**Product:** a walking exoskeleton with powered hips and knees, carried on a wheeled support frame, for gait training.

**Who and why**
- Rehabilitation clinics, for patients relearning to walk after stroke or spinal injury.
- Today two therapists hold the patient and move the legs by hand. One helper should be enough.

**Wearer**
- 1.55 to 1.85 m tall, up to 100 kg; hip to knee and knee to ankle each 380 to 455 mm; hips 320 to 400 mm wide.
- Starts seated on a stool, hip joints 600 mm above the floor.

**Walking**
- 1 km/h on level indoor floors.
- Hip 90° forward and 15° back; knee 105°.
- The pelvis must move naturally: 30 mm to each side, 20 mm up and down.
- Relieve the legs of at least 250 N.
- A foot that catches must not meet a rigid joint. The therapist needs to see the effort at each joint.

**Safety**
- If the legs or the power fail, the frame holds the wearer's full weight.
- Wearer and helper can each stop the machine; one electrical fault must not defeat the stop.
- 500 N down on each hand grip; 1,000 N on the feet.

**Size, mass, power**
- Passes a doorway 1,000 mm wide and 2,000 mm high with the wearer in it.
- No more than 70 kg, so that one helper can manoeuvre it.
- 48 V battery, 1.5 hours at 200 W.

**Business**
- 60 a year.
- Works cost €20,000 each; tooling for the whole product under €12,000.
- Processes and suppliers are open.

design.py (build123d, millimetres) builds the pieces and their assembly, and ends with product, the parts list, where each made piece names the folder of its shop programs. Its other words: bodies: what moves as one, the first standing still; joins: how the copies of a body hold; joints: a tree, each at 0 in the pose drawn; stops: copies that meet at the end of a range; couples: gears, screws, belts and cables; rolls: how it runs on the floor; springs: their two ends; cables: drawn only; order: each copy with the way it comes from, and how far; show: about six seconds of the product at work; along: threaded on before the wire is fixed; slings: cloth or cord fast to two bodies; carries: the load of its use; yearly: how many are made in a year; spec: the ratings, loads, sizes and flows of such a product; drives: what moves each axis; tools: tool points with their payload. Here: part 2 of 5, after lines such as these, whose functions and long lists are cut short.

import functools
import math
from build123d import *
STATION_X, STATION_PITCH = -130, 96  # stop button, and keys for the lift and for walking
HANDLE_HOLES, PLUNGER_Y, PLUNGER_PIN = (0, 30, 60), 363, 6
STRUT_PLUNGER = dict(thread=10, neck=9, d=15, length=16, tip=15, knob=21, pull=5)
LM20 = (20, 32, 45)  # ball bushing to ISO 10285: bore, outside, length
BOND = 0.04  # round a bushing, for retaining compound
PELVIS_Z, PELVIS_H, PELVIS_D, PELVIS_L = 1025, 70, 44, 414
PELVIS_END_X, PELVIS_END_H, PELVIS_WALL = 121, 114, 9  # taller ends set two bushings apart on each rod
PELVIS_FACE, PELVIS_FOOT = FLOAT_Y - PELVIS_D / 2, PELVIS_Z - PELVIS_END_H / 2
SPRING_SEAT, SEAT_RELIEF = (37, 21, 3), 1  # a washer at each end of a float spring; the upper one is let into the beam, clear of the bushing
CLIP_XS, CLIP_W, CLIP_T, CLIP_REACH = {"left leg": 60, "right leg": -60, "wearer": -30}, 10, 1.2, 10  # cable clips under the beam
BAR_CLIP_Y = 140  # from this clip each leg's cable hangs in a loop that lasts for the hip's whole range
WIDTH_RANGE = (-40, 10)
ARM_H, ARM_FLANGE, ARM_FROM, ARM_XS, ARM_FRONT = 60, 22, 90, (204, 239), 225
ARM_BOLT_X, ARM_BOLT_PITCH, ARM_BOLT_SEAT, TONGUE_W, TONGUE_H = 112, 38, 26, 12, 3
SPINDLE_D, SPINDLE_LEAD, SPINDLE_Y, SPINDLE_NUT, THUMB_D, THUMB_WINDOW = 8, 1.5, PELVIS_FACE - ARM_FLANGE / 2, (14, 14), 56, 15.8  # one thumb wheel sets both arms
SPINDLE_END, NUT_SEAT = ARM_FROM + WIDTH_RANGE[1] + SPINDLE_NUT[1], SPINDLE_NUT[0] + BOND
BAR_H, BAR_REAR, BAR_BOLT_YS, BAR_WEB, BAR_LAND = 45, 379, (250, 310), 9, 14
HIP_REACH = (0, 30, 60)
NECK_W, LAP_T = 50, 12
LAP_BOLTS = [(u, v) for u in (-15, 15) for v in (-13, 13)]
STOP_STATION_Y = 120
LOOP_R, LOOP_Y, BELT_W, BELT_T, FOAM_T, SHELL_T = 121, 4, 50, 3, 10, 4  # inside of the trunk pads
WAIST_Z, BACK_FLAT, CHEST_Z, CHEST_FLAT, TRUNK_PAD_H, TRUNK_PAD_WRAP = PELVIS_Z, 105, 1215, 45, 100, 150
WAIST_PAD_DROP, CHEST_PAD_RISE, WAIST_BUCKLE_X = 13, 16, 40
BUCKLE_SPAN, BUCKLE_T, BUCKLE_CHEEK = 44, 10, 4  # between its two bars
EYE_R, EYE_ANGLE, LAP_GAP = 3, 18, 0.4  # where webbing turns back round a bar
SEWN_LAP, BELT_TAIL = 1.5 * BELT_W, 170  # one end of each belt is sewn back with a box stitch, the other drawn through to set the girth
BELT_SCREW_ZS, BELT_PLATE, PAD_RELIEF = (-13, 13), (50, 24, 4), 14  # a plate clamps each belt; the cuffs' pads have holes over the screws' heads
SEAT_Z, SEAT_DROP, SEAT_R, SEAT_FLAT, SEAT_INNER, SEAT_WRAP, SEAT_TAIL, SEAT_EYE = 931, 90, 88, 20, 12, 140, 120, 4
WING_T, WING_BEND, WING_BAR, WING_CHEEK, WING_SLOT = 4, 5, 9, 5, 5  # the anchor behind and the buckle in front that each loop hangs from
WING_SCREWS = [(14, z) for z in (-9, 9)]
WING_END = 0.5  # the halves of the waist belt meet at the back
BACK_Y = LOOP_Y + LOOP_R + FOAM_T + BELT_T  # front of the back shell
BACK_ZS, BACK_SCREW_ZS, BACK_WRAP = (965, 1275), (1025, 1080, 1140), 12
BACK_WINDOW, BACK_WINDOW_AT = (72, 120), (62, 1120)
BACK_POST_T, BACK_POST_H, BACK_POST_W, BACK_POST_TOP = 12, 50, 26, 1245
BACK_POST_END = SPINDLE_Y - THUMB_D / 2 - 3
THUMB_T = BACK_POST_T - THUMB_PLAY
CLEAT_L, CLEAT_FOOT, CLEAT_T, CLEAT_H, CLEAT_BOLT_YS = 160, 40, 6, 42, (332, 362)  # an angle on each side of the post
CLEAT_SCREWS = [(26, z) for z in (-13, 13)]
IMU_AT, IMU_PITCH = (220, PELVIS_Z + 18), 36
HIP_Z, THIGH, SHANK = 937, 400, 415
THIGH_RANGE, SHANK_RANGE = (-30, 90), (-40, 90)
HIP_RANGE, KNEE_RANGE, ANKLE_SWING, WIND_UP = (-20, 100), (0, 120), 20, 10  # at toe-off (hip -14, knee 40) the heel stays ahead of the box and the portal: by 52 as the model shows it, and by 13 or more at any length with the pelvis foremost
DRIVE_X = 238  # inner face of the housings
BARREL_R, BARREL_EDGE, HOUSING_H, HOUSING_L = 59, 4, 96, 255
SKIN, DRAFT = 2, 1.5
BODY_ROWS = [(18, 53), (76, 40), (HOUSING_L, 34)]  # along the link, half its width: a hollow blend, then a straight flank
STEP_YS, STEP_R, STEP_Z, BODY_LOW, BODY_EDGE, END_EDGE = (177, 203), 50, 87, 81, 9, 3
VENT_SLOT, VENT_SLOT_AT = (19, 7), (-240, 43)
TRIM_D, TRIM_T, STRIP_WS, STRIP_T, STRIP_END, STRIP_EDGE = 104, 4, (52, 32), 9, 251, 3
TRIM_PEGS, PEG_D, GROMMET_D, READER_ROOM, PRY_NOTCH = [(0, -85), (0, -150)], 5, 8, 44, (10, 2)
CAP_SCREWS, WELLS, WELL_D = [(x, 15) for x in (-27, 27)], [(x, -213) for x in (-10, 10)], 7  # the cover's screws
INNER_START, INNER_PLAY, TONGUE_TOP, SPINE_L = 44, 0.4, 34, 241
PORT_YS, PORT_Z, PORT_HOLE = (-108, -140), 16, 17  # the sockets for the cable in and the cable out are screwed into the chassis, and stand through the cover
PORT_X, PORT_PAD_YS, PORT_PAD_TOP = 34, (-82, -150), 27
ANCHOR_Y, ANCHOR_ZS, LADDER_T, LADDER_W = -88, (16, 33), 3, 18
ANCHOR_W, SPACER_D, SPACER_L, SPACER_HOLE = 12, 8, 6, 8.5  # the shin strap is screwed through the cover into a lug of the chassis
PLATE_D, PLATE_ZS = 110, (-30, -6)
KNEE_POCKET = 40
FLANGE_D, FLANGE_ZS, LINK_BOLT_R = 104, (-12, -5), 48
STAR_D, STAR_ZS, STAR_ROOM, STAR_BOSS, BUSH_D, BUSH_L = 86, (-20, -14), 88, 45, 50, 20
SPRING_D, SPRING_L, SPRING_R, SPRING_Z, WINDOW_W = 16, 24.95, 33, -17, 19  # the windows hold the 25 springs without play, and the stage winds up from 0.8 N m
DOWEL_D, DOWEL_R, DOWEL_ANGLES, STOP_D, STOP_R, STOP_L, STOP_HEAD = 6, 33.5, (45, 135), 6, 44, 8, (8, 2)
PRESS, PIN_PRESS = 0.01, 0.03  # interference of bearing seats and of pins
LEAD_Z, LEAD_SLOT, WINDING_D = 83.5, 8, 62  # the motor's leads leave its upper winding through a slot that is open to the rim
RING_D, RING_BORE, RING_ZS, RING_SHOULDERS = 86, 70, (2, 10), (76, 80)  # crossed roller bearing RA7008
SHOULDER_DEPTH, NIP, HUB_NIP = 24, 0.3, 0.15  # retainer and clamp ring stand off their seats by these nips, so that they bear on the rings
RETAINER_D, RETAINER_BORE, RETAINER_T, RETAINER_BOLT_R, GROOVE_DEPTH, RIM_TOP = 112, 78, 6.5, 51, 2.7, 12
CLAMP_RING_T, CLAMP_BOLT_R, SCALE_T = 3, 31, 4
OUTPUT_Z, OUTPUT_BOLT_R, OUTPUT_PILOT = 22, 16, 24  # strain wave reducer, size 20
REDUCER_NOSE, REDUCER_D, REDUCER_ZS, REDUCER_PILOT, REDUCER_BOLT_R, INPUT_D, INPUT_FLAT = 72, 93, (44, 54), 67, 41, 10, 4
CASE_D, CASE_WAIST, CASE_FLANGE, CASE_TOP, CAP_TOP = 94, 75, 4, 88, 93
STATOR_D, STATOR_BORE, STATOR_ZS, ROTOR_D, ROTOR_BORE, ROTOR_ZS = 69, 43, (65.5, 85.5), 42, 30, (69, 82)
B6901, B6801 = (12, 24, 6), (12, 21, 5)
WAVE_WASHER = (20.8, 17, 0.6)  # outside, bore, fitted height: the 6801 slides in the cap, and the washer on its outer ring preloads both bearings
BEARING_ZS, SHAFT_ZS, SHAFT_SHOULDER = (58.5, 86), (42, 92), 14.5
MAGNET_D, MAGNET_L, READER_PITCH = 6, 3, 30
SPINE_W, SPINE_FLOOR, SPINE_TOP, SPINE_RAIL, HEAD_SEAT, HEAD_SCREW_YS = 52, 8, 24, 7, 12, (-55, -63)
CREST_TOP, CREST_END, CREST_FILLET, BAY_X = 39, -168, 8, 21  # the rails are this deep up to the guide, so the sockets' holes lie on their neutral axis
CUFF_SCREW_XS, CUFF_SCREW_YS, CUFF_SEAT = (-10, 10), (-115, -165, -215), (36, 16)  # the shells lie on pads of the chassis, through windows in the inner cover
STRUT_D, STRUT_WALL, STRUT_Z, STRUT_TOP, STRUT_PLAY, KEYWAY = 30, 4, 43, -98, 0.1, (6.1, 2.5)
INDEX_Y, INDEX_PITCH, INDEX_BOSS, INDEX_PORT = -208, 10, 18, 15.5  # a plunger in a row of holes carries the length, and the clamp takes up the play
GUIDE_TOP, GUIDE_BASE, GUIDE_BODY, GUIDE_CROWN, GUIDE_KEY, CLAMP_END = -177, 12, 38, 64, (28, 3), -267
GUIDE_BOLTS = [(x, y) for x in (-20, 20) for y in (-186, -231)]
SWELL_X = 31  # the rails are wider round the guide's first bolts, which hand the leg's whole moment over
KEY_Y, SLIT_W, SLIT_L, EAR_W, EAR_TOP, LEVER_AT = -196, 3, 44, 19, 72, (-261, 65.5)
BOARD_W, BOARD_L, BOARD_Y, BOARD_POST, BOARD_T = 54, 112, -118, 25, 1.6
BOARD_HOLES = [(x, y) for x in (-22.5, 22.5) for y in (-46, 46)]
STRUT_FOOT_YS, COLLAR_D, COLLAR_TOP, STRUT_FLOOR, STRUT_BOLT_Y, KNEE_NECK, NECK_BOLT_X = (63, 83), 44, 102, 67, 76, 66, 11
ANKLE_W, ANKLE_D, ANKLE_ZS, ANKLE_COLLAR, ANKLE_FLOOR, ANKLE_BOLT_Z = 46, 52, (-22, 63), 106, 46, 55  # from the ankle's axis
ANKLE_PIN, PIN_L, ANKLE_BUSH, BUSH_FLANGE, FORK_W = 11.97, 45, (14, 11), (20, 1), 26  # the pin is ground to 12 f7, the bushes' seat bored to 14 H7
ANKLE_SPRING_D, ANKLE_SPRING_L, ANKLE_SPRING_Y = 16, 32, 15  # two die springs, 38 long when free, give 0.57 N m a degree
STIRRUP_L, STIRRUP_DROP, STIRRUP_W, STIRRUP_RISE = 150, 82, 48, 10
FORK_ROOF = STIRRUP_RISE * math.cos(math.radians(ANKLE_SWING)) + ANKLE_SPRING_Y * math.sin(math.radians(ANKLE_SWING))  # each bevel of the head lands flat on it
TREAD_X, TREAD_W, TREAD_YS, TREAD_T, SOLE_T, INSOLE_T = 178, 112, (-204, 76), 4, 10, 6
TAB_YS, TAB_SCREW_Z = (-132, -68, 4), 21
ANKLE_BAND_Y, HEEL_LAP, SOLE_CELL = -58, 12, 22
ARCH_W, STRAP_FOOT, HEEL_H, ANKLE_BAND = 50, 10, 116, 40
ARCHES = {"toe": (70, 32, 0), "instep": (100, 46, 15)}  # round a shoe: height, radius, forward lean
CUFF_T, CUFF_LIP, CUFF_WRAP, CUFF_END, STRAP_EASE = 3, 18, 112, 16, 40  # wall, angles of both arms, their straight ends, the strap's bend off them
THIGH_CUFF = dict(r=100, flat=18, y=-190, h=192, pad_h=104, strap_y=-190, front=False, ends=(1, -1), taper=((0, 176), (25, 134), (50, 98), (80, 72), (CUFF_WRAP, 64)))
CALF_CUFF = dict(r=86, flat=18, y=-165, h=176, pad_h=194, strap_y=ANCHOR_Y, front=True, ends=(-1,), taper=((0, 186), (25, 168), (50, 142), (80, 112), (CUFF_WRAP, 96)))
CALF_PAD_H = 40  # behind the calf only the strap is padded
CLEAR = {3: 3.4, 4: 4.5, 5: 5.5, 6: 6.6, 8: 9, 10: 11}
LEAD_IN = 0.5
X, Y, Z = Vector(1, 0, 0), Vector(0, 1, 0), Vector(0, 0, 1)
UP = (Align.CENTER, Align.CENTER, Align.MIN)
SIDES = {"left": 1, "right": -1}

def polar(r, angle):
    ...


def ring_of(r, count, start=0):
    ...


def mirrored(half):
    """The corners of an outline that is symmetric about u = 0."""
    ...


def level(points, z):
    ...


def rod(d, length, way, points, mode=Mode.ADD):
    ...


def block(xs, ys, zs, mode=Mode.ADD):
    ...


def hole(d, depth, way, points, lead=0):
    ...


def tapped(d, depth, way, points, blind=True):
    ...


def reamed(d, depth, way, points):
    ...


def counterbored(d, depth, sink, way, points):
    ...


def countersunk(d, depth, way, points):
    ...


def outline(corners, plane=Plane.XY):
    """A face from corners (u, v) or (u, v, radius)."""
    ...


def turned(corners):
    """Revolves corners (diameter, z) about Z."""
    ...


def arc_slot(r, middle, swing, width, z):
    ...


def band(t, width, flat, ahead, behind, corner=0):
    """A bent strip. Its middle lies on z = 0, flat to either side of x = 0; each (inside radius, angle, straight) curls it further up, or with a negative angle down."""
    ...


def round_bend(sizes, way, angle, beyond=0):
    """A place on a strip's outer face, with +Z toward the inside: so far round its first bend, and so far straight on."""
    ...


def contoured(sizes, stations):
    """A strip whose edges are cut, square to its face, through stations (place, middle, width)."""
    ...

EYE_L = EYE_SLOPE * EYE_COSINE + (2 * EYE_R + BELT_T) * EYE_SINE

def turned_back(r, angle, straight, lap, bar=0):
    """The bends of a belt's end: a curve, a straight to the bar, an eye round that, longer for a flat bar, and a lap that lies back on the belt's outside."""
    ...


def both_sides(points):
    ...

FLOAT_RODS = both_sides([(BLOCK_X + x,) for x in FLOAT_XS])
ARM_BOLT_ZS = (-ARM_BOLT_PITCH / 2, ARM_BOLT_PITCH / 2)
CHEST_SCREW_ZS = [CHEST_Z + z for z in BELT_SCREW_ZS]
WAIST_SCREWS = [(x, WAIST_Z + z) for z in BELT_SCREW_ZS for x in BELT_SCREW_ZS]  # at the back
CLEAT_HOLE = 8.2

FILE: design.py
def make_pelvis_beam():
    with BuildPart() as part:
        extrude(outline(mirrored([(PELVIS_L / 2, -PELVIS_D / 2, 3), (PELVIS_L / 2, PELVIS_D / 2, 18)])), PELVIS_END_H / 2, both=True)
        for k in (-1, 1):
            block((-PELVIS_END_X, PELVIS_END_X), (-PELVIS_D, PELVIS_D), (k * PELVIS_H / 2, k * PELVIS_END_H), Mode.SUBTRACT)
        hole(LM20[1] + BOND, PELVIS_END_H, -Z, [(x, 0, PELVIS_END_H / 2) for x, in FLOAT_RODS], LEAD_IN)
        hole(SPRING_SEAT[0] + 0.2, SPRING_SEAT[2], Z, [(x, 0, -PELVIS_END_H / 2) for x, in FLOAT_RODS])
        with BuildSketch(Plane.XZ.offset(-PELVIS_D / 2)):
            RectangleRounded(2 * ARM_BOLT_X - 20, PELVIS_H - 10, 9)
        extrude(amount=PELVIS_D - PELVIS_WALL, mode=Mode.SUBTRACT)
        with BuildSketch(Plane.XZ.offset(-PELVIS_D / 2)):
            RectangleRounded(2 * PELVIS_END_X, PELVIS_H - 10, 9)
        extrude(amount=PELVIS_D - ARM_BOLT_SEAT, mode=Mode.SUBTRACT)
        block((-PELVIS_L / 2, PELVIS_L / 2), (-PELVIS_D / 2, -PELVIS_D / 2 + TONGUE_H + 0.5), (-TONGUE_W / 2 - 0.05, TONGUE_W / 2 + 0.05), Mode.SUBTRACT)
        tapped(8, 20, Y, [(s * ARM_BOLT_X, -PELVIS_D / 2, z) for s in (-1, 1) for z in ARM_BOLT_ZS])
        with BuildSketch(Plane.XZ.offset(PELVIS_D / 2)):  # for the thumb wheel
            RectangleRounded(THUMB_WINDOW, THUMB_D + 2, 5.5)
        extrude(amount=-PELVIS_WALL, mode=Mode.SUBTRACT)
        tapped(6, PELVIS_WALL, Y, [(x, -PELVIS_D / 2, z) for x, z in both_sides(CLEAT_SCREWS)], blind=False)
        tapped(4, 7, Z, [(x, (PELVIS_WALL - PELVIS_D) / 2, -PELVIS_H / 2) for x in CLIP_XS.values()])
    return part.part


BAR_XS = (DRIVE_X + PLATE_ZS[0], DRIVE_X + PLATE_ZS[1])


def make_hip_arm():  # in plan, about its middle height; the right one is the left turned over
    (inner, outer), shoulder = ARM_XS, PELVIS_FACE - ARM_FLANGE
    plan = [(ARM_FROM, PELVIS_FACE), (ARM_FROM, shoulder, 4), (inner, shoulder, 12), (inner, ARM_FRONT), (outer, ARM_FRONT, 3), (outer, PELVIS_FACE)]
    with BuildPart() as part:
        extrude(outline(plan), ARM_H / 2, both=True)
        hole(18, ARM_H, -Z, [((inner + outer) / 2, (BAR_REAR + PELVIS_FACE) / 2, ARM_H / 2)])
        block((ARM_FROM, outer), (PELVIS_FACE, PELVIS_FACE + TONGUE_H), (-TONGUE_W / 2, TONGUE_W / 2))
        seat = BAR_H / 2 + 0.05
        extrude(outline([(ARM_FRONT - 1, -seat), (BAR_REAR + 1, -seat, 9), (BAR_REAR + 1, seat, 9), (ARM_FRONT - 1, seat)], Plane.YZ.offset(inner)), BAR_XS[1] - inner, dir=X, mode=Mode.SUBTRACT)
        with BuildSketch(Plane.XZ.offset(-PELVIS_FACE)):
            with Locations([(ARM_BOLT_X - sum(WIDTH_RANGE) / 2, z) for z in ARM_BOLT_ZS]):
                SlotOverall(WIDTH_RANGE[1] - WIDTH_RANGE[0] + 8.1, 8.5)
        extrude(amount=ARM_FLANGE, mode=Mode.SUBTRACT)
        hole(CLEAR[8], outer - BAR_XS[1], -X, [(outer, y, 0) for y in BAR_BOLT_YS])
        hole(NUT_SEAT, SPINDLE_NUT[1], X, [(ARM_FROM, SPINDLE_Y, 0)], LEAD_IN)
        hole(CLEAR[SPINDLE_D], SPINDLE_END - ARM_FROM - WIDTH_RANGE[0] + 4, X, [(ARM_FROM, SPINDLE_Y, 0)])
    return part.part


BAR_T = PLATE_ZS[1] - PLATE_ZS[0]
BAR_RISE = PELVIS_Z - HIP_Z
BAR_CLIP_Z = BAR_T - BAR_WEB / 2


def make_side_bar():  # X runs rearward from the hip, Z outward from its inner face
    with BuildPart() as part:
        extrude(outline([(-NECK_W / 2, -BAR_H / 2, 4), (BAR_REAR, -BAR_H / 2, 9), (BAR_REAR, BAR_H / 2, 9), (-NECK_W / 2, BAR_H / 2, 4)]), BAR_T, dir=Z)
        block((-NECK_W, NECK_W / 2), (-BAR_H, BAR_H), (0, LAP_T), Mode.SUBTRACT)
        for end, web in ((ARM_FRONT + 10, BAR_WEB), (BAR_REAR + 1, BAR_LAND)):
            extrude(outline([(NECK_W, -16, 9), (end, -16, 9 * (end < BAR_REAR)), (end, 16, 9 * (end < BAR_REAR)), (NECK_W, 16, 9)]), BAR_T - web, dir=Z, mode=Mode.SUBTRACT)
        counterbored(6, BAR_T - LAP_T, 6, -Z, level(LAP_BOLTS, BAR_T))
        tapped(8, BAR_LAND, -Z, [(y, 0, BAR_T) for y in {y + reach for y in BAR_BOLT_YS for reach in HIP_REACH}], blind=False)
        for k in (-1, 1):
            tapped(4, 7.5, -Y * k, [(BAR_CLIP_Y, k * BAR_H / 2, BAR_CLIP_Z)])
        tapped(5, BAR_WEB, -Z, [(STOP_STATION_Y + k * STATION_PITCH / 2, 0, BAR_T) for k in (-1, 1)], blind=False)
    return part.part


def make_back_post():  # X is the product's y, Y its z
    front, low, high = BACK_Y + SHELL_T, PELVIS_Z - BACK_POST_H / 2, PELVIS_Z + BACK_POST_H / 2
    with BuildPart() as part:
        extrude(outline([(front, low, 10), (BACK_POST_END, low, 4), (BACK_POST_END, high, 4), (front + BACK_POST_W, high, 25), (front + BACK_POST_W, BACK_POST_TOP, 12), (front, BACK_POST_TOP)]), BACK_POST_T / 2, both=True)
        with BuildSketch():
            with Locations(((front + CLEAT_BOLT_YS[0]) / 2 + 8, PELVIS_Z)):
                SlotOverall(140, 18)
        extrude(amount=BACK_POST_T / 2, both=True, mode=Mode.SUBTRACT)
        hole(CLEAT_HOLE, BACK_POST_T, -Z, [(y, PELVIS_Z, BACK_POST_T / 2) for y in CLEAT_BOLT_YS])
        tapped(5, 14, X, [(front, z, 0) for z in (*BACK_SCREW_ZS, *CHEST_SCREW_ZS)])
        tapped(3, BACK_POST_T, -Z, [(IMU_AT[0] + k * IMU_PITCH / 2, IMU_AT[1], BACK_POST_T / 2) for k in (-1, 1)], blind=False)
    return part.part


def make_post_cleat():  # a slice of angle with its corner on the axis: X runs forward along the post, Y along the beam
    t = CLEAT_T
    with BuildPart() as part:
        extrude(outline([(0, 0), (CLEAT_L, 0), (CLEAT_L, t), (t, t), (t, CLEAT_FOOT), (0, CLEAT_FOOT)]), CLEAT_H / 2, both=True)
        hole(CLEAT_HOLE, t, Y, [(PELVIS_FACE - y, 0, 0) for y in {y - reach for y in CLEAT_BOLT_YS for reach in HIP_REACH}])
        hole(SPINDLE_D + 0.1, t, Y, [(PELVIS_FACE - SPINDLE_Y, 0, 0)])
        hole(CLEAR[6], t, X, [(0, x - BACK_POST_T / 2, z) for x, z in CLEAT_SCREWS])
    return part.part


THUMB_FLUTES, FLUTE_D = 12, 9
THUMB_SCREW_R = SPINDLE_D / 2 + 20 - 0.5


def make_width_wheel():  # its set screw bears on the spindle's flat
    with BuildPart() as part:
        Cylinder(THUMB_D / 2, THUMB_T)
        hole(FLUTE_D, THUMB_T, Z, level(ring_of(THUMB_D / 2 + 2, THUMB_FLUTES), -THUMB_T / 2))
        hole(SPINDLE_D + 0.02, THUMB_T, Z, [(0, 0, -THUMB_T / 2)])
        tapped(5, THUMB_D / 2, -X, [(THUMB_D / 2, 0, 0)], blind=False)
    return part.part


def make_belt_plate():
    with BuildPart() as part:
        with BuildSketch():
            RectangleRounded(*BELT_PLATE[:2], 6)
        extrude(amount=BELT_PLATE[2])
        countersunk(5, BELT_PLATE[2], -Z, [(x, 0, BELT_PLATE[2]) for x in BELT_SCREW_ZS])
    return part.part


WING_R = LOOP_R + FOAM_T - NECK_W / 2
WING_RUN = BAR_XS[0] - BELT_T - WING_R  # from the end of a wing's bend to the middle


def waist_belt(s):
    """Each half is clamped to its hip plate and to the back shell, and runs ahead to the buckle."""
    ahead = turned_back(WING_R, 90, WING_RUN - s * WAIST_BUCKLE_X - BUCKLE_SPAN / 2, SEWN_LAP if s > 0 else BELT_TAIL)
    return dict(t=BELT_T, width=BELT_W, flat=NECK_W / 2, ahead=ahead, behind=[(WING_R, 90, WING_RUN - WING_END)])


def arm_angle(cuff, way):
    return CUFF_WRAP if (way > 0) == cuff["front"] else CUFF_LIP


def cuff_end(cuff, way, y=0):
    """The middle of a shell's straight end, on its outer face, with +Z toward the leg."""
    r = cuff["r"] + CUFF_T
    return Pos(way * cuff["flat"], y, r) * Rot(0, -way * arm_angle(cuff, way), 0) * Pos(way * CUFF_END / 2, 0, -r)


def cuff_shell(cuff):
    ahead, behind = ([(cuff["r"], arm_angle(cuff, way), CUFF_END)] for way in (1, -1))
    return dict(t=CUFF_T, width=cuff["h"], flat=cuff["flat"], ahead=ahead, behind=behind, corner=14)


def cuff_pad(cuff, ahead, behind, corner):
    r = cuff["r"] - FOAM_T
    return dict(t=FOAM_T, width=cuff["pad_h"], flat=cuff["flat"], ahead=[(r, ahead, corner + 2)], behind=[(r, behind, corner + 2)], corner=corner)


def arch(name, over):
    """A foot's strap or the flap that lies over it. Each is screwed to one rim, and they close on each other with hook-and-loop."""
    height, r, _ = ARCHES[name]
    leg, lap = [(r + BELT_T * over, 90, height - r - STRAP_FOOT)], [(r + BELT_T * over, 70, 8)]
    return dict(t=BELT_T, width=ARCH_W, flat=(TREAD_W - BELT_T) / 2 - r, ahead=lap if over else leg, behind=leg if over else lap, corner=4)


HEEL_R = TREAD_W / 2 - 4
BACK_BENDS = [(LOOP_R + FOAM_T + BELT_T, BACK_WRAP, 22)]
WAIST_BENDS, CHEST_BENDS = [(WING_R - FOAM_T, 90, 30)], [(LOOP_R, TRUNK_PAD_WRAP, 20)]
HEEL_BENDS = [(HEEL_R, 90, TREAD_YS[1] - HEEL_R - TAB_YS[2] + HEEL_LAP)]
BAND_BENDS = [(HEEL_R + BELT_T, 90, 32)]
SEAT_RUN = EYE_L + SEAT_EYE + BELT_T + 1  # from the end of a loop's curve to its bar
BANDS = {
    "back_shell": dict(t=SHELL_T, width=BACK_ZS[1] - BACK_ZS[0], flat=BACK_FLAT, ahead=BACK_BENDS, behind=BACK_BENDS, corner=20),
    "waist_pad": dict(t=FOAM_T, width=TRUNK_PAD_H, flat=NECK_W / 2, ahead=WAIST_BENDS, behind=WAIST_BENDS, corner=16),
    "left_waist_belt": waist_belt(1), "right_waist_belt": waist_belt(-1),
    "seat_strap": dict(t=BELT_T, width=2 * (SEAT_DROP + BELT_W), flat=SEAT_FLAT, **{way: turned_back(SEAT_R, SEAT_WRAP, SEAT_RUN, lap, SEAT_EYE) for way, lap in (("ahead", SEWN_LAP), ("behind", SEAT_TAIL))}),
    "chest_pad": dict(t=FOAM_T, width=TRUNK_PAD_H, flat=CHEST_FLAT, ahead=CHEST_BENDS, behind=CHEST_BENDS, corner=16),
    "chest_belt": dict(t=BELT_T, width=BELT_W, flat=CHEST_FLAT, **{way: turned_back(LOOP_R + FOAM_T, 180, CHEST_FLAT - BUCKLE_SPAN / 2, lap) for way, lap in (("ahead", SEWN_LAP), ("behind", BELT_TAIL))}),
    "thigh_shell": cuff_shell(THIGH_CUFF), "calf_shell": cuff_shell(CALF_CUFF),
    "thigh_pad": cuff_pad(THIGH_CUFF, 165, 150, 14), "shin_pad": cuff_pad(CALF_CUFF, 160, CUFF_LIP, 20),
    "calf_pad": dict(t=FOAM_T, width=CALF_PAD_H, flat=CALF_CUFF["flat"], ahead=[], behind=[(CALF_CUFF["r"] + CUFF_T - FOAM_T, 110, 12)], corner=10),
    **{f"{name}_{kind}": arch(name, kind == "flap") for name in ARCHES for kind in ("strap", "flap")},
    "heel_cup": dict(t=BELT_T, width=HEEL_H, flat=4, ahead=HEEL_BENDS, behind=HEEL_BENDS, corner=10),
    "ankle_strap": dict(t=BELT_T, width=ANKLE_BAND, flat=4, ahead=BAND_BENDS, behind=BAND_BENDS, corner=8),
}


def make_back_shell():
    strip, middle = band(**BANDS["back_shell"]), sum(BACK_ZS) / 2
    with BuildPart() as part:
        add(strip)
        with BuildSketch():  # it lets the back breathe
            with Locations([(s * BACK_WINDOW_AT[0], BACK_WINDOW_AT[1] - middle) for s in (1, -1)]):
                RectangleRounded(*BACK_WINDOW, 20)
        extrude(amount=SHELL_T, mode=Mode.SUBTRACT)
        countersunk(5, SHELL_T, -Z, [(0, z - middle, SHELL_T) for z in BACK_SCREW_ZS])
        hole(CLEAR[5], SHELL_T, Z, [(0, z - middle, 0) for z in CHEST_SCREW_ZS] + [(x, z - middle, 0) for x, z in WAIST_SCREWS])
    return part.part


def either_way_up(ys):
    """Holes for a piece that serves both sides."""
    return sorted({k * y for y in ys for k in (-1, 1)})


def punched(name, d, xs, ys):
    strip = band(**BANDS[name])
    with BuildPart() as part:
        add(strip)
        hole(d, BANDS[name]["t"], Z, [(x, y, 0) for x in xs for y in ys])
    return part.part


def make_waist_pad():
    return band(**BANDS["waist_pad"])


def make_chest_pad():
    return band(**BANDS["chest_pad"])


def waist_half(name):
    strip = punched(name, CLEAR[5], [LOOP_Y], BELT_SCREW_ZS)
    with BuildPart() as part:
        add(strip)
        hole(CLEAR[5], BELT_T, X, [(LOOP_Y - BACK_Y, y, BAR_XS[0] - BELT_SCREW_ZS[1]) for y in BELT_SCREW_ZS])
    return part.part


def make_left_waist_belt():
    return waist_half("left_waist_belt")


def make_right_waist_belt():
    return waist_half("right_waist_belt")


def make_chest_belt():
    return punched("chest_belt", CLEAR[5], [0], BELT_SCREW_ZS)


SEAT_PLACES = {side: Plane((s * SEAT_INNER, 0, SEAT_Z), x_dir=Y, z_dir=X * s).location for side, s in SIDES.items()}


def seat_loop(s):
    """From its sewn eye on the anchor it dips under the buttock and through the crotch, and rises to the buckle."""
    sizes, dip = BANDS["seat_strap"], lambda angle: -s * SEAT_DROP * math.cos(math.radians(90 * angle / SEAT_WRAP)) ** 2
    half = [(angle, 0) for angle in range(0, SEAT_WRAP + 1, 20)] + [(SEAT_WRAP, k * SEAT_RUN) for k in (0.75, 1.5)]
    return contoured(sizes, [(round_bend(sizes, way, angle, beyond), dip(angle), BELT_W) for way in (-1, 1) for angle, beyond in half[::way]])


def wing_bar():
    """Where a loop's bar lies: along the hip plate's face from its axis, and off that face."""
    bar = (SEAT_PLACES["left"] * round_bend(BANDS["seat_strap"], 1, SEAT_WRAP, SEAT_RUN) * Pos(0, 0, -EYE_R)).position
    return bar.Y, BAR_XS[0] - bar.X


WING_ANGLE = 180 - SEAT_WRAP
WING_MIDDLE = WING_BEND + WING_T / 2
WING_REACH = (wing_bar()[1] - WING_T / 2 - WING_MIDDLE * (1 - math.cos(math.radians(WING_ANGLE)))) / math.sin(math.radians(WING_ANGLE))  # from the bend to the eye's middle
WING_ROOT = wing_bar()[0] - WING_REACH * math.cos(math.radians(WING_ANGLE)) - WING_MIDDLE * math.sin(math.radians(WING_ANGLE))  # where the bend begins
WING_SLOT_END = WING_REACH - math.sqrt(EYE_R ** 2 - (WING_T / 2) ** 2)
WING = dict(t=WING_T, width=BELT_W + 2 + 2 * WING_CHEEK, flat=(WING_ROOT - 1) / 2, ahead=[(WING_BEND, WING_ANGLE, WING_SLOT_END + WING_BAR)], behind=[], corner=4)
WING_PLANE = Plane.XY.shift_origin((WING_ROOT - WING["flat"], 0, 0))


def wing():
    """A plate with a slot behind its bar. X runs from the hip's axis along the hip plate's face, Z toward the wearer."""
    strip, slot = WING_PLANE * band(**WING), WING_PLANE.location * round_bend(WING, 1, WING_ANGLE, WING_SLOT_END - WING_SLOT / 2)
    with BuildPart() as part:
        add(strip)
        with BuildSketch(Plane(slot)):
            RectangleRounded(WING_SLOT, BELT_W + 2, 1.5)
        extrude(amount=WING_T, mode=Mode.SUBTRACT)
        countersunk(5, WING_T, -Z, level(WING_SCREWS, WING_T))
    return part.part


def make_strap_anchor():  # screwed down metal on metal; a loop's 500 N bend its bar to 60 MPa
    return wing()


def make_left_seat_strap():
    return seat_loop(1)


def make_right_seat_strap():
    return seat_loop(-1)


# ================================================================ Drive

LINK_BOLTS = {"hip": ring_of(LINK_BOLT_R, 6, 30), "knee": ring_of(LINK_BOLT_R, 6)}  # so that neither plate goes onto the other joint's hub and its stop
DOWELS = [polar(DOWEL_R, a) for a in DOWEL_ANGLES]
RETAINER_BOLTS = ring_of(RETAINER_BOLT_R, 12, 15)
REDUCER_BOLTS = ring_of(REDUCER_BOLT_R, 6)
OUTPUT_BOLTS = ring_of(OUTPUT_BOLT_R, 8)
CLAMP_BOLTS = ring_of(CLAMP_BOLT_R, 10)  # 300 N sideways on a foot that is stood on pulls the worst of them with 2.4 kN, under half its proof load
READER_SCREWS = [(k * READER_PITCH / 2, 0) for k in (-1, 1)]
BOARD_POSTS = [(x, BOARD_Y + y) for x, y in BOARD_HOLES]
CUFF_SCREWS = [(x, y) for x in CUFF_SCREW_XS for y in CUFF_SCREW_YS]
STOP_SWING = (HIP_RANGE[1] - HIP_RANGE[0]) / 2
STOP_LEAD = {"hip": sum(HIP_RANGE) / 2, "knee": -sum(KNEE_RANGE) / 2}  # how far ahead of the link the stop pin stands
SPRING_ANGLES = (0, 90, 180, 270)


def spring_pockets(z, inner, r):
    with BuildSketch(Plane.XY.offset(z)) as sketch:
        outer = SPRING_R + WINDOW_W / 2
        with PolarLocations((inner + outer) / 2, len(SPRING_ANGLES)):
            RectangleRounded(outer - inner, SPRING_L, r)
    return sketch.sketch


def chassis_plan(d, pad_end, z):
    """The barrel, the spine, and a pad on each flank."""
    start = PORT_PAD_YS[0]
    with BuildSketch(Plane.XY.offset(z)) as sketch:
        Circle(d / 2)
        Rectangle(SPINE_W, SPINE_L, align=(Align.CENTER, Align.MAX))
        fillet([v for v in sketch.vertices() if -d / 2 < v.Y < -1], 10)
        with Locations((0, start)):
            Rectangle(2 * PORT_X, start - pad_end, align=(Align.CENTER, Align.MAX))
        fillet([v for v in sketch.vertices() if pad_end - 1 < v.Y < start + 1 and abs(v.X) < PORT_X - 1], 5.5)
    return sketch.sketch


def make_drive_chassis():
    face, top = RING_ZS[0], REDUCER_ZS[0]
    tiers = [(RETAINER_D, PORT_PAD_YS[1], face, RIM_TOP), (CASE_D, PORT_PAD_YS[1], RIM_TOP, PORT_PAD_TOP), (CASE_D, ANCHOR_Y - ANCHOR_W / 2, PORT_PAD_TOP, CREST_TOP)]
    wide, narrow, bolt = SPINE_W / 2 - SPINE_RAIL, GUIDE_KEY[0] / 2 + 0.03, GUIDE_BOLTS[0][1]
    swell = [(SPINE_W / 2, CREST_END + 5), (SPINE_W / 2, CREST_END, 10), (SWELL_X, bolt + 6, 10), (SWELL_X, bolt - 6, 10), (SPINE_W / 2, 2 * bolt - CREST_END, 10), (SPINE_W / 2, 2 * bolt - CREST_END - 5)]
    with BuildPart() as part:
        for d, pad_end, low, high in tiers:
            extrude(chassis_plan(d, pad_end, low), high - low, dir=Z)
        with BuildSketch(Plane.XY.offset(CREST_TOP)):
            Circle(CASE_D / 2)
        extrude(amount=top - CREST_TOP)
        extrude(outline([(CREST_END, top), (CREST_END, SPINE_TOP, CREST_FILLET), (-SPINE_L - 1, SPINE_TOP), (-SPINE_L - 1, top)], Plane.YZ), SPINE_W, both=True, mode=Mode.SUBTRACT)
        extrude(outline(mirrored(swell), Plane.XY.offset(face)), SPINE_TOP - face, dir=Z)
        hole(RING_D, RING_ZS[1] - face, Z, [(0, 0, face)], LEAD_IN)
        hole(RING_SHOULDERS[1], SHOULDER_DEPTH, Z, [(0, 0, face)])
        hole(REDUCER_NOSE, top, -Z, [(0, 0, top)], LEAD_IN)
        notch = [(6, -30), (6, -47), (wide, -43, 5.5), (wide, -90)]
        extrude(outline(mirrored(notch), Plane.XY.offset(HEAD_SEAT)), top, dir=Z, mode=Mode.SUBTRACT)
        trough = [(wide, -70, 6), (wide, PORT_PAD_YS[0] + 5), (BAY_X, PORT_PAD_YS[0] - 1, 6), (BAY_X, PORT_PAD_YS[1] + 1, 6), (narrow, PORT_PAD_YS[1] - 11), (narrow, -SPINE_L - 1)]
        extrude(outline(mirrored(trough), Plane.XY.offset(SPINE_FLOOR)), top, dir=Z, mode=Mode.SUBTRACT)
        block((-wide, wide), (PORT_PAD_YS[1], -SPINE_L), (SPINE_TOP, top), Mode.SUBTRACT)
        with BuildSketch():  # behind the guide's last bolts
            with Locations((0, -SPINE_L)):
                RectangleRounded(24, 28, 6)
        extrude(amount=SPINE_FLOOR, mode=Mode.SUBTRACT)
        with BuildSketch():
            with Locations([(0, y) for y in CUFF_SCREW_YS]):
                RectangleRounded(*CUFF_SEAT, 3)
        extrude(amount=face)
        for s in (1, -1):
            tapped(4, PORT_X - BAY_X, -X * s, [(s * PORT_X, ANCHOR_Y, z) for z in ANCHOR_ZS], blind=False)
            tapped(12, PORT_X - BAY_X, -X * s, [(s * PORT_X, y, PORT_Z) for y in PORT_YS], blind=False)  # M12 x 1.5
        hole(CLEAR[4], RIM_TOP - face, Z, level(RETAINER_BOLTS, face))
        tapped(5, 12.5, -Z, level(REDUCER_BOLTS, top))
        tapped(3, 8, -Z, level(BOARD_POSTS, CREST_TOP))
        tapped(3, HEAD_SEAT - face, Z, [(0, y, face) for y in HEAD_SCREW_YS], blind=False)
        tapped(5, SPINE_FLOOR, Z, level(CUFF_SCREWS, 0), blind=False)
        counterbored(5, SPINE_TOP - face, 6, Z, level(GUIDE_BOLTS, face))
    return part.part

def make_bearing_retainer():  # its groove is the joint's hard stop
    low = RING_ZS[0] - RETAINER_T
    with BuildPart() as part:
        rod(RETAINER_D, RETAINER_T - NIP, Z, [(0, 0, low)])
        rod(RING_D - 0.4, RETAINER_T, Z, [(0, 0, low)])
        hole(RETAINER_BORE, RETAINER_T, Z, [(0, 0, low)], LEAD_IN)
        extrude(arc_slot(STOP_R, -90, STOP_SWING - 0.2, STOP_D + 0.4, low), GROOVE_DEPTH, dir=Z, mode=Mode.SUBTRACT)
        tapped(4, RETAINER_T, Z, level(RETAINER_BOLTS, low), blind=False)
    return part.part


def stop_spot(lead):
    return polar(STOP_R, -90 - lead)


def hub_section():
    (low, high), seat, end = FLANGE_ZS, RING_BORE + PRESS, RING_ZS[1] - HUB_NIP
    return [(BUSH_D + 1, low), (FLANGE_D - 1.2, low), (FLANGE_D - 0.2, low + LEAD_IN), (FLANGE_D - 0.2, high), (RING_SHOULDERS[0], high), (RING_SHOULDERS[0], RING_ZS[0]), (seat, RING_ZS[0]),
            (seat, end - LEAD_IN), (seat - 1, end), (BUSH_D + 1, end), (BUSH_D, end - LEAD_IN), (BUSH_D, low + LEAD_IN)]


def hub(name):
    """Its two seats for the stop pin are for the left leg and the right."""
    (low, high), end = FLANGE_ZS, RING_ZS[1] - HUB_NIP
    seats = level([stop_spot(s * STOP_LEAD[name]) for s in (1, -1)], low)
    with BuildPart() as part:
        turned(hub_section())
        extrude(spring_pockets(low, 15, 3), SPRING_Z + SPRING_D / 2 + 0.3 - low, dir=Z, mode=Mode.SUBTRACT)
        tapped(5, high - low, Z, level(LINK_BOLTS[name], low), blind=False)
        reamed(DOWEL_D - PIN_PRESS, 8, Z, level(DOWELS, low))
        hole(STOP_D - PIN_PRESS, high - low, Z, seats)
        hole(STOP_HEAD[0] + 0.5, STOP_HEAD[1], Z, seats)
        tapped(4, 8.5, -Z, level(CLAMP_BOLTS, end))
    return part.part


def make_output_hub():  # the hips'
    return hub("hip")


def make_knee_hub():
    return hub("knee")


def make_clamp_ring():  # holds the joint bearing's inner ring and the star's bush
    with BuildPart() as part:
        Cylinder(RING_SHOULDERS[0] / 2, CLAMP_RING_T, align=UP)
        hole(STAR_BOSS + 2, CLAMP_RING_T, Z, [(0, 0, 0)])
        hole(CLEAR[4], CLAMP_RING_T, Z, level(CLAMP_BOLTS, 0))
    return part.part


STAR_SEAT = OUTPUT_Z - 7  # where the heads of its screws bear


def star_section():
    (low, high), journal, pilot = STAR_ZS, STAR_BOSS - 0.15, OUTPUT_PILOT - 0.02
    return [(12, low), (STAR_D, low), (STAR_D, high), (journal, high), (journal, OUTPUT_Z - LEAD_IN), (journal - 1, OUTPUT_Z), (pilot, OUTPUT_Z), (pilot, OUTPUT_Z + 1.5), (pilot - 1, OUTPUT_Z + 2), (12, OUTPUT_Z + 2)]


def make_drive_star():
    low, high = STAR_ZS
    with BuildPart() as part:
        turned(star_section())
        with BuildSketch(Plane.XY.offset(low)):
            with PolarLocations(SPRING_R - WINDOW_W / 2, len(SPRING_ANGLES)):
                RectangleRounded(STAR_D / 2, SPRING_L, 1.6, align=(Align.MIN, Align.CENTER))
        extrude(amount=high - low, mode=Mode.SUBTRACT)
        for angle in DOWEL_ANGLES:
            extrude(arc_slot(DOWEL_R, angle, WIND_UP - 0.3, DOWEL_D + 0.4, low), high - low, dir=Z, mode=Mode.SUBTRACT)
        counterbored(6, OUTPUT_Z - low, STAR_SEAT - low, Z, level(OUTPUT_BOLTS, low))
    return part.part


def link_plate(name, width, top):
    """The disc that closes the spring stage, with a neck."""
    low, high = PLATE_ZS
    with BuildPart() as part:
        with BuildSketch(Plane.XY.offset(low)) as sketch:
            Circle(PLATE_D / 2)
            Rectangle(width, top, align=(Align.CENTER, Align.MIN))
            fillet([v for v in sketch.vertices() if 1 < v.Y < PLATE_D / 2], 9)
        extrude(amount=high - low)
        hole(FLANGE_D, high - FLANGE_ZS[0], -Z, [(0, 0, high)], LEAD_IN)
        hole(STAR_ROOM, high - STAR_ZS[0] + 0.5, -Z, [(0, 0, high)])
        extrude(spring_pockets(SPRING_Z - SPRING_D / 2 - 0.3, SPRING_R - WINDOW_W / 2, 2.6), SPRING_D / 2, dir=Z, mode=Mode.SUBTRACT)
        reamed(DOWEL_D + 0.02, 20, -Z, level(DOWELS, high))
        counterbored(5, FLANGE_ZS[0] - low, 5, Z, level(LINK_BOLTS[name], low))
    return part.part


def make_hip_plate():
    plate, low = link_plate("hip", NECK_W, BAR_RISE + BAR_H / 2), PLATE_ZS[0]
    with BuildPart() as part:
        add(plate)
        block((-NECK_W, NECK_W), (BAR_RISE - BAR_H / 2, BAR_RISE + BAR_H), (low + LAP_T, 0), Mode.SUBTRACT)
        tapped(6, LAP_T, Z, [(x, BAR_RISE + y, low) for x, y in LAP_BOLTS], blind=False)
        tapped(5, LAP_T, Z, [(0, BAR_RISE + y, low) for y in BELT_SCREW_ZS] + [(x, SEAT_Z - HIP_Z + y, low) for x, y in both_sides(WING_SCREWS)], blind=False)
    return part.part


NECK_BOLTS = [(k * NECK_BOLT_X, sum(PLATE_ZS) / 2) for k in (-1, 1)]


def make_knee_plate():
    plate = link_plate("knee", COLLAR_D - 4, KNEE_NECK)
    with BuildPart() as part:
        add(plate)
        tapped(8, 13, -Y, [(x, KNEE_NECK, z) for x, z in NECK_BOLTS])
        hole(KNEE_POCKET, STAR_ZS[0] - PLATE_ZS[0] - 3.5, -Z, [(0, 0, STAR_ZS[0])])
    return part.part


def case_section():
    low, seat, stator = REDUCER_ZS[1], BEARING_ZS[0], STATOR_D + 0.05
    return [(REDUCER_PILOT + 1.02, low), (CASE_D, low), (CASE_D, low + CASE_FLANGE + 2), (CASE_WAIST, low + CASE_FLANGE + 2), (CASE_WAIST, CASE_TOP - CASE_FLANGE), (CASE_D, CASE_TOP - CASE_FLANGE), (CASE_D, CASE_TOP),
            (stator + 1, CASE_TOP), (stator, CASE_TOP - LEAD_IN), (stator, STATOR_ZS[0]), (STATOR_D - 5, STATOR_ZS[0]), (STATOR_D - 5, seat + B6901[2]), (B6901[1] + 1, seat + B6901[2]), (B6901[1], seat + B6901[2] - LEAD_IN),
            (B6901[1], seat), (B6901[1] - 3, seat), (B6901[1] - 3, seat - 1.3), (REDUCER_PILOT + 0.02, seat - 1.3), (REDUCER_PILOT + 0.02, low + LEAD_IN)]


def make_motor_housing():
    low = REDUCER_ZS[1]
    with BuildPart() as part:
        turned(case_section())
        hole(CLEAR[5], CASE_TOP - low, Z, level(REDUCER_BOLTS, low))
        block((-LEAD_SLOT / 2, LEAD_SLOT / 2), (-CASE_D, 0), (LEAD_Z - LEAD_SLOT / 2, CASE_TOP), Mode.SUBTRACT)
    return part.part


def cap_section():
    seat, spigot, floor = BEARING_ZS[1], STATOR_D, BEARING_ZS[1] + B6801[2] + WAVE_WASHER[2]
    return [(B6801[1] + 1, seat), (spigot - 1, seat), (spigot, seat + LEAD_IN), (spigot, CASE_TOP), (CASE_D, CASE_TOP), (CASE_D, CAP_TOP), (B6801[1] - 3, CAP_TOP), (B6801[1] - 3, floor), (B6801[1], floor), (B6801[1], seat + LEAD_IN)]


def make_motor_cap():
    seat = BEARING_ZS[1]
    with BuildPart() as part:
        turned(cap_section())
        countersunk(5, CAP_TOP - CASE_TOP, -Z, level(REDUCER_BOLTS, CAP_TOP))
        tapped(3, CAP_TOP - seat, -Z, level(READER_SCREWS + CAP_SCREWS, CAP_TOP), blind=False)
    return part.part


def shaft_section():
    (low, high), (first, second), (r0, r1) = SHAFT_ZS, BEARING_ZS, ROTOR_ZS
    stub, journal, seat, shoulder = INPUT_D - 0.02, B6901[0] + PRESS, ROTOR_BORE - 0.04, first + B6901[2]
    return [(0, low), (stub - 1, low), (stub, low + LEAD_IN), (stub, first - 2), (journal - 1, first - 2), (journal, first - 1.5), (journal, shoulder), (SHAFT_SHOULDER, shoulder), (SHAFT_SHOULDER, r0 - 2), (ROTOR_BORE + 3, r0 - 2),
            (ROTOR_BORE + 3, r0), (seat, r0), (seat, r1 - LEAD_IN), (seat - 1, r1), (SHAFT_SHOULDER, r1), (SHAFT_SHOULDER, second), (journal, second), (journal, high - LEAD_IN), (journal - 1, high), (0, high)]


def make_rotor_shaft():
    (low, high), first = SHAFT_ZS, BEARING_ZS[0]
    with BuildPart() as part:
        turned(shaft_section())
        block((INPUT_FLAT, INPUT_D), (-INPUT_D, INPUT_D), (low, first - 3), Mode.SUBTRACT)
        tapped(4, 8.5, Z, [(0, 0, low)])
        hole(MAGNET_D + 0.05, MAGNET_L - 0.5, -Z, [(0, 0, high)])
    return part.part


def neck_section(y, play=0):
    """The strut clamp's round neck and its two ears."""
    with BuildSketch(Plane.XZ.offset(-y)) as sketch:
        with Locations((0, STRUT_Z)):
            Circle(GUIDE_BODY / 2 + play)
            Rectangle(EAR_W + 2 * play, EAR_TOP - STRUT_Z + play, align=(Align.CENTER, Align.MIN))
        fillet([v for v in sketch.vertices() if STRUT_Z + 1 < v.Y < EAR_TOP - 1], 3.5)
    return sketch.sketch


def make_strut_guide():
    ys = (GUIDE_TOP, -SPINE_L)
    with BuildPart() as part:
        block((-SPINE_W / 2, SPINE_W / 2), ys, (SPINE_TOP, SPINE_TOP + GUIDE_BASE))
        block((-GUIDE_BODY / 2, GUIDE_BODY / 2), ys, (SPINE_TOP, GUIDE_CROWN))
        boss = [(GUIDE_BODY / 2, ys[0]), (GUIDE_BODY / 2, INDEX_Y + INDEX_BOSS, 8.5), (SPINE_W / 2, INDEX_Y + INDEX_BOSS / 2), (SPINE_W / 2, INDEX_Y - INDEX_BOSS / 2), (GUIDE_BODY / 2, INDEX_Y - INDEX_BOSS, 8.5), (GUIDE_BODY / 2, ys[1])]
        extrude(outline(mirrored(boss), Plane.XY.offset(SPINE_TOP)), STRUT_Z + INDEX_BOSS / 2 - SPINE_TOP, dir=Z)
        block((-GUIDE_KEY[0] / 2, GUIDE_KEY[0] / 2), ys, (SPINE_TOP - GUIDE_KEY[1], SPINE_TOP))
        extrude(neck_section(CLAMP_END), -SPINE_L - CLAMP_END, dir=Y)
        hole(STRUT_D + STRUT_PLAY, GUIDE_TOP - CLAMP_END, Y, [(0, CLAMP_END, STRUT_Z)], LEAD_IN)
        with BuildSketch(Plane.XY.offset(STRUT_Z + STRUT_D / 2 - 1)):
            with Locations((0, CLAMP_END)):
                SlotOverall(2 * SLIT_L, SLIT_W, rotation=90)
        extrude(amount=EAR_TOP, mode=Mode.SUBTRACT)
        hole(CLEAR[5], EAR_W, X, [(-EAR_W / 2, *LEVER_AT)])
        tapped(5, 10.5, Z, level(GUIDE_BOLTS, SPINE_TOP))
        tapped(3, 7, -Z, level(WELLS, GUIDE_CROWN))
        tapped(6, GUIDE_CROWN - STRUT_Z, -Z, [(0, KEY_Y, GUIDE_CROWN)], blind=False)
        tapped(STRUT_PLUNGER["thread"], SPINE_W, X, [(-SPINE_W / 2, INDEX_Y, STRUT_Z)], blind=False)
    return part.part


LEAN = math.tan(math.radians(DRAFT))
FLANK = (BODY_ROWS[1][1] - BODY_ROWS[2][1]) / (BODY_ROWS[2][0] - BODY_ROWS[1][0])


def flank_x(y, z):
    return BODY_ROWS[2][1] + (HOUSING_L + y) * FLANK - z * LEAN


def body_plan(wall):
    (d0, h0), (d1, h1), (d2, h2) = [(min(d, HOUSING_L - wall), half - wall) for d, half in BODY_ROWS]
    with BuildSketch() as sketch:
        with BuildLine():
            for k in (1, -1):
                flank = Line((k * flank_x(-d2, 0) - k * wall, -d2), (k * h1, -d1))
                TangentArc(flank @ 1, (k * h0, -d0), tangent=flank % 1)
            Line((-h0, -d0), (h0, -d0))
            Line((-flank_x(-d2, 0) + wall, -d2), (flank_x(-d2, 0) - wall, -d2))
        make_face()
    return sketch.sketch


def under_top(rise, past=5):
    """All that lies under the cover's top, lifted by the rise."""
    top, low = HOUSING_H + rise, BODY_LOW - (STEP_Z - BODY_LOW) * past / (HOUSING_L - STEP_YS[1]) + rise
    ramp = [(-STEP_YS[0], top, STEP_R + rise), (-STEP_YS[1], STEP_Z + rise, STEP_R - rise)]
    with BuildPart() as part:
        extrude(outline([(BARREL_R + past, 0), (BARREL_R + past, top), *ramp, (-HOUSING_L - past, low), (-HOUSING_L - past, 0)], Plane.YZ), BARREL_R + past, both=True)
    return part.part


@functools.cache
def housing(wall):
    """The drive's skin, or with a wall the room in it."""
    r, top = BARREL_R - wall, HOUSING_H - wall
    plan, under = body_plan(wall), under_top(-wall)
    with BuildPart() as part:
        extrude(plan, HOUSING_H + 1, dir=Z, taper=DRAFT)
        add(under, mode=Mode.INTERSECT)
        fillet([e for e in part.edges() if min((e @ 0).Z, (e @ 1).Z) > BODY_LOW - 2 * SKIN and abs(e.center().X) > 1], BODY_EDGE - wall)
        fillet([e for e in part.faces().sort_by(Axis.Y)[0].edges() if e.center().Z > 1], END_EDGE - wall)
        revolve(outline([(0, 0), (r, 0), (r - top * LEAN, top, BARREL_EDGE - wall), (0, top)], Plane.XZ), Axis.Z)
    return part.part


def tapered(d, length, points, mode=Mode.ADD):
    """Upright pins that widen upward, for draft."""
    with Locations(*points):
        Cone(d / 2, d / 2 + length * math.tan(math.radians(0.6)), length, align=UP, mode=mode)


@functools.cache
def cover_room():
    """What the mould's core fills: the room less the screw bosses, and the slot for the strut's clamp."""
    room, half, ear = housing(SKIN), GUIDE_BODY / 2 + INNER_PLAY, EAR_W / 2 + INNER_PLAY
    shoulder, crown = STRUT_Z + 0.45 * half, STRUT_Z + half
    slot = [(half + shoulder * LEAN, 0), (half, shoulder, 6), (ear + 1, crown + 1, 3), (ear, EAR_TOP + 1, 0.8)]
    with BuildPart() as gap:
        extrude(outline(mirrored(slot), Plane.XZ.offset(HOUSING_L + 1)), 4 * SKIN, dir=Y)
        add(housing(0), mode=Mode.INTERSECT)
    with BuildPart() as part:
        add(room)
        add(gap.part)
        rod(WELL_D, SKIN, Z, level(CAP_SCREWS, CAP_TOP), Mode.SUBTRACT)
        tapered(WELL_D + 1.6 * SKIN, HOUSING_H - GUIDE_CROWN, level(WELLS, GUIDE_CROWN), Mode.SUBTRACT)
    return part.part


def cover_openings():
    """What the cavity's pins form: the screw wells, and the holes for screws, grommets and the motor's encoder."""
    with BuildPart() as part:
        with BuildSketch(Plane.XY.offset(CAP_TOP - 1)):
            Circle(READER_ROOM / 2)
            Rectangle(14, BARREL_R + 8, align=(Align.CENTER, Align.MAX))
        extrude(amount=3 * SKIN)
        rod(CLEAR[3], 3 * SKIN, Z, level(CAP_SCREWS, CAP_TOP - 1) + level(WELLS, GUIDE_CROWN - 1))
        rod(GROMMET_D, 3 * SKIN, Z, level(TRIM_PEGS, CAP_TOP - 1))
        tapered(WELL_D, HOUSING_H - GUIDE_CROWN, level(WELLS, GUIDE_CROWN + SKIN))
    return part.part


@functools.cache
def cover_shell():
    """Both covers as they leave their one mould."""
    skin, cuts = housing(0), [cover_room(), cover_openings()]
    with BuildPart() as part:
        add(skin)
        for cut in cuts:
            add(cut, mode=Mode.SUBTRACT)
    return part.part


FLANK_START = BODY_ROWS[2][1] - 5 * SKIN


def outer_cover(rear):
    """Slots for the sockets and a hole for the plunger at the rear, holes for the shin strap's spacers in front."""
    shell = cover_shell()
    with BuildPart() as part:
        add(shell)
        for s in (1, -1):
            with BuildSketch(Plane.YZ.offset(s * FLANK_START)):
                with Locations(VENT_SLOT_AT):
                    SlotOverall(*VENT_SLOT)
                if s == rear:
                    with Locations([(y, 0) for y in PORT_YS]):
                        SlotCenterToCenter(2 * PORT_Z, PORT_HOLE, rotation=90)
            extrude(amount=s * BARREL_R, mode=Mode.SUBTRACT)
        hole(INDEX_PORT, BARREL_R, X * rear, [(rear * FLANK_START, INDEX_Y, STRUT_Z)])
        hole(SPACER_HOLE, BARREL_R, -X * rear, [(-rear * FLANK_START, ANCHOR_Y, z) for z in ANCHOR_ZS])
    return part.part


def make_left_outer_cover():
    return outer_cover(1)


def make_right_outer_cover():
    return outer_cover(-1)


TONGUE_ROOT = HOUSING_L - 2 * SKIN - 1


def inner_cover_face():
    plan = body_plan(SKIN + INNER_PLAY)
    with BuildSketch() as sketch:
        add(plan)
        with Locations((0, -INNER_START)):
            Rectangle(2 * BARREL_R, TONGUE_ROOT - INNER_START, align=(Align.CENTER, Align.MAX), mode=Mode.INTERSECT)
        Circle(BARREL_R - SKIN, mode=Mode.SUBTRACT)
        with Locations(*[(0, y) for y in CUFF_SCREW_YS]):
            RectangleRounded(*(size + INNER_PLAY for size in CUFF_SEAT), 3, mode=Mode.SUBTRACT)
    return sketch.sketch


def make_inner_cover():  # its tongue closes the slot under the strut's clamp
    face = inner_cover_face()
    inside, outside = -TONGUE_ROOT - SKIN, -TONGUE_ROOT - 2 * SKIN
    side = [(1 - TONGUE_ROOT, 0), (outside, 0, 2 * SKIN), (outside, TONGUE_TOP), (inside, TONGUE_TOP), (inside, SKIN, SKIN), (1 - TONGUE_ROOT, SKIN)]
    with BuildPart() as part:
        extrude(face, SKIN, dir=Z)
        extrude(outline(side, Plane.YZ), GUIDE_BODY / 2, both=True)
        hole(GUIDE_BODY + 2 * INNER_PLAY, 2 * SKIN, Y, [(0, -HOUSING_L, STRUT_Z)])
    return part.part


@functools.cache
def trim_body(wall):
    """The trim's skin, or with a wall the room in it. Both reach down into the cover."""
    (half, tip), end, r, top = (w / 2 - wall for w in STRIP_WS), STRIP_END - wall, TRIM_D / 2 - wall, HOUSING_H + TRIM_T - wall
    plan = outline([(-half, half, half - 1.5), (-tip, -end, 8 - wall), (tip, -end, 8 - wall), (half, half, half - 1.5)], Plane.XY.offset(BODY_LOW - 2))
    under = under_top(STRIP_T - wall)
    with BuildPart() as part:
        extrude(plan, 3 * STRIP_T, dir=Z, taper=DRAFT)
        add(under, mode=Mode.INTERSECT)
        crown = [e for e in part.edges() if min((e @ 0).Z, (e @ 1).Z) > BODY_LOW]
        fillet([e for e in crown if abs(e.center().X) > 1 or not 1 - end < e.center().Y < 0], STRIP_EDGE - wall)
        revolve(outline([(0, HOUSING_H - 1), (r, HOUSING_H - 1), (r - 0.2, top, 2.5 - wall), (0, top)], Plane.XZ), Axis.Z)
    return part.part


def trim_pegs():
    with BuildPart() as part:
        tapered(PEG_D, STRIP_T + SKIN + 1, level(TRIM_PEGS, HOUSING_H - 2 * SKIN))
        with Locations(*level(TRIM_PEGS, HOUSING_H - 2 * SKIN)):
            Cone(PEG_D / 2 - 1, PEG_D / 2 - 1.1, STRIP_T + SKIN + 0.3, align=UP, mode=Mode.SUBTRACT)
    return part.part


def pry_notch():
    """Under the strip's end, for a blade."""
    (width, height), seat = PRY_NOTCH, BODY_LOW + (STEP_Z - BODY_LOW) * (HOUSING_L - STRIP_END) / (HOUSING_L - STEP_YS[1])
    with BuildPart() as part:
        block((-width / 2, width / 2), (-STRIP_END - 1, 2 * SKIN - STRIP_END), (seat - 1, seat + height))
    return part.part


def make_trim():
    skin, cuts, pegs = trim_body(0), [trim_body(SKIN), under_top(0), pry_notch()], trim_pegs()
    with BuildPart() as part:
        add(skin)
        for cut in cuts:
            add(cut, mode=Mode.SUBTRACT)
        add(pegs)
    return part.part


# ================================================================ Struts, ankle and foot

def strut(end, bolt, travel):
    """In the drive's frame. Its keyway leaves the wall closed for the clamp, and its ends limit the travel."""
    with BuildPart() as part:
        rod(STRUT_D, STRUT_TOP - end, Y, [(0, end, STRUT_Z)])
        hole(STRUT_D - 2 * STRUT_WALL, STRUT_TOP - end, Y, [(0, end, STRUT_Z)])
        with BuildSketch(Plane.XY.offset(STRUT_Z + STRUT_D / 2 - KEYWAY[1])):
            with Locations((0, KEY_Y + sum(travel) / 2)):
                SlotOverall(travel[1] - travel[0] + 6.05, KEYWAY[0], rotation=90)
        extrude(amount=STRUT_D, mode=Mode.SUBTRACT)
        hole(6.1, STRUT_D, X, [(-STRUT_D / 2, bolt, STRUT_Z)])
        hole(PLUNGER_PIN + 0.1, STRUT_D, X, [(-STRUT_D / 2, INDEX_Y + y, STRUT_Z) for y in range(travel[0], travel[1] + 1, INDEX_PITCH)])
    return part.part


def make_thigh_strut():
    return strut(STRUT_FLOOR - THIGH, STRUT_BOLT_Y - THIGH, THIGH_RANGE)


def make_shank_strut():
    return strut(ANKLE_FLOOR - SHANK, ANKLE_BOLT_Z - SHANK, SHANK_RANGE)


def make_strut_foot():  # in the knee drive's frame
    low, high = STRUT_FOOT_YS
    with BuildPart() as part:
        half = COLLAR_D / 2
        extrude(outline([(-half, PLATE_ZS[0], 3), (half, PLATE_ZS[0], 3), (half, STRUT_Z + half, 14), (-half, STRUT_Z + half, 14)], Plane.XZ.offset(-low)), high - low, dir=Y)
        rod(COLLAR_D - 1, COLLAR_TOP - high, Y, [(0, high, STRUT_Z)])
        block((-half, half), (low, KNEE_NECK), PLATE_ZS, Mode.SUBTRACT)
        hole(STRUT_D + 0.05, COLLAR_TOP - STRUT_FLOOR, -Y, [(0, COLLAR_TOP, STRUT_Z)], LEAD_IN)
        counterbored(8, high - KNEE_NECK, 8, -Y, [(x, high, z) for x, z in NECK_BOLTS])
        hole(6.1, COLLAR_D, X, [(-half, STRUT_BOLT_Y, STRUT_Z)])
    return part.part


ANKLE_SPRING_TOP = STIRRUP_RISE + ANKLE_SPRING_L
ANKLE_CABLE_Y = 32


def make_ankle_block():  # Y is up, Z outward along the ankle's axis
    low, high = ANKLE_ZS
    with BuildPart() as part:
        with BuildSketch(Plane.XZ.offset(-low)):
            RectangleRounded(ANKLE_D, ANKLE_W, 5)
        extrude(amount=high - low, dir=Y)
        rod(COLLAR_D, ANKLE_COLLAR - high, Y, [(0, high, 0)])
        hole(STRUT_D + 0.05, ANKLE_COLLAR - ANKLE_FLOOR, -Y, [(0, ANKLE_COLLAR, 0)], LEAD_IN)
        block((-ANKLE_D, ANKLE_D), (low, FORK_ROOF), (-FORK_W / 2 - 0.05, FORK_W / 2 + 0.05), Mode.SUBTRACT)
        hole(ANKLE_SPRING_D + 0.5, ANKLE_SPRING_TOP, Y, [(k * ANKLE_SPRING_Y, 0, 0) for k in (-1, 1)])
        hole(10.5, ANKLE_FLOOR - ANKLE_CABLE_Y + 5, -Y, [(0, ANKLE_FLOOR, 0)])
        hole(10.5, ANKLE_W / 2, Z, [(0, ANKLE_CABLE_Y, -ANKLE_W / 2)])
        hole(6.1, ANKLE_D, X, [(-ANKLE_D / 2, ANKLE_BOLT_Z, 0)])
        hole(ANKLE_PIN - PIN_PRESS, ANKLE_W, -Z, [(0, 0, ANKLE_W / 2)], LEAD_IN)
    return part.part
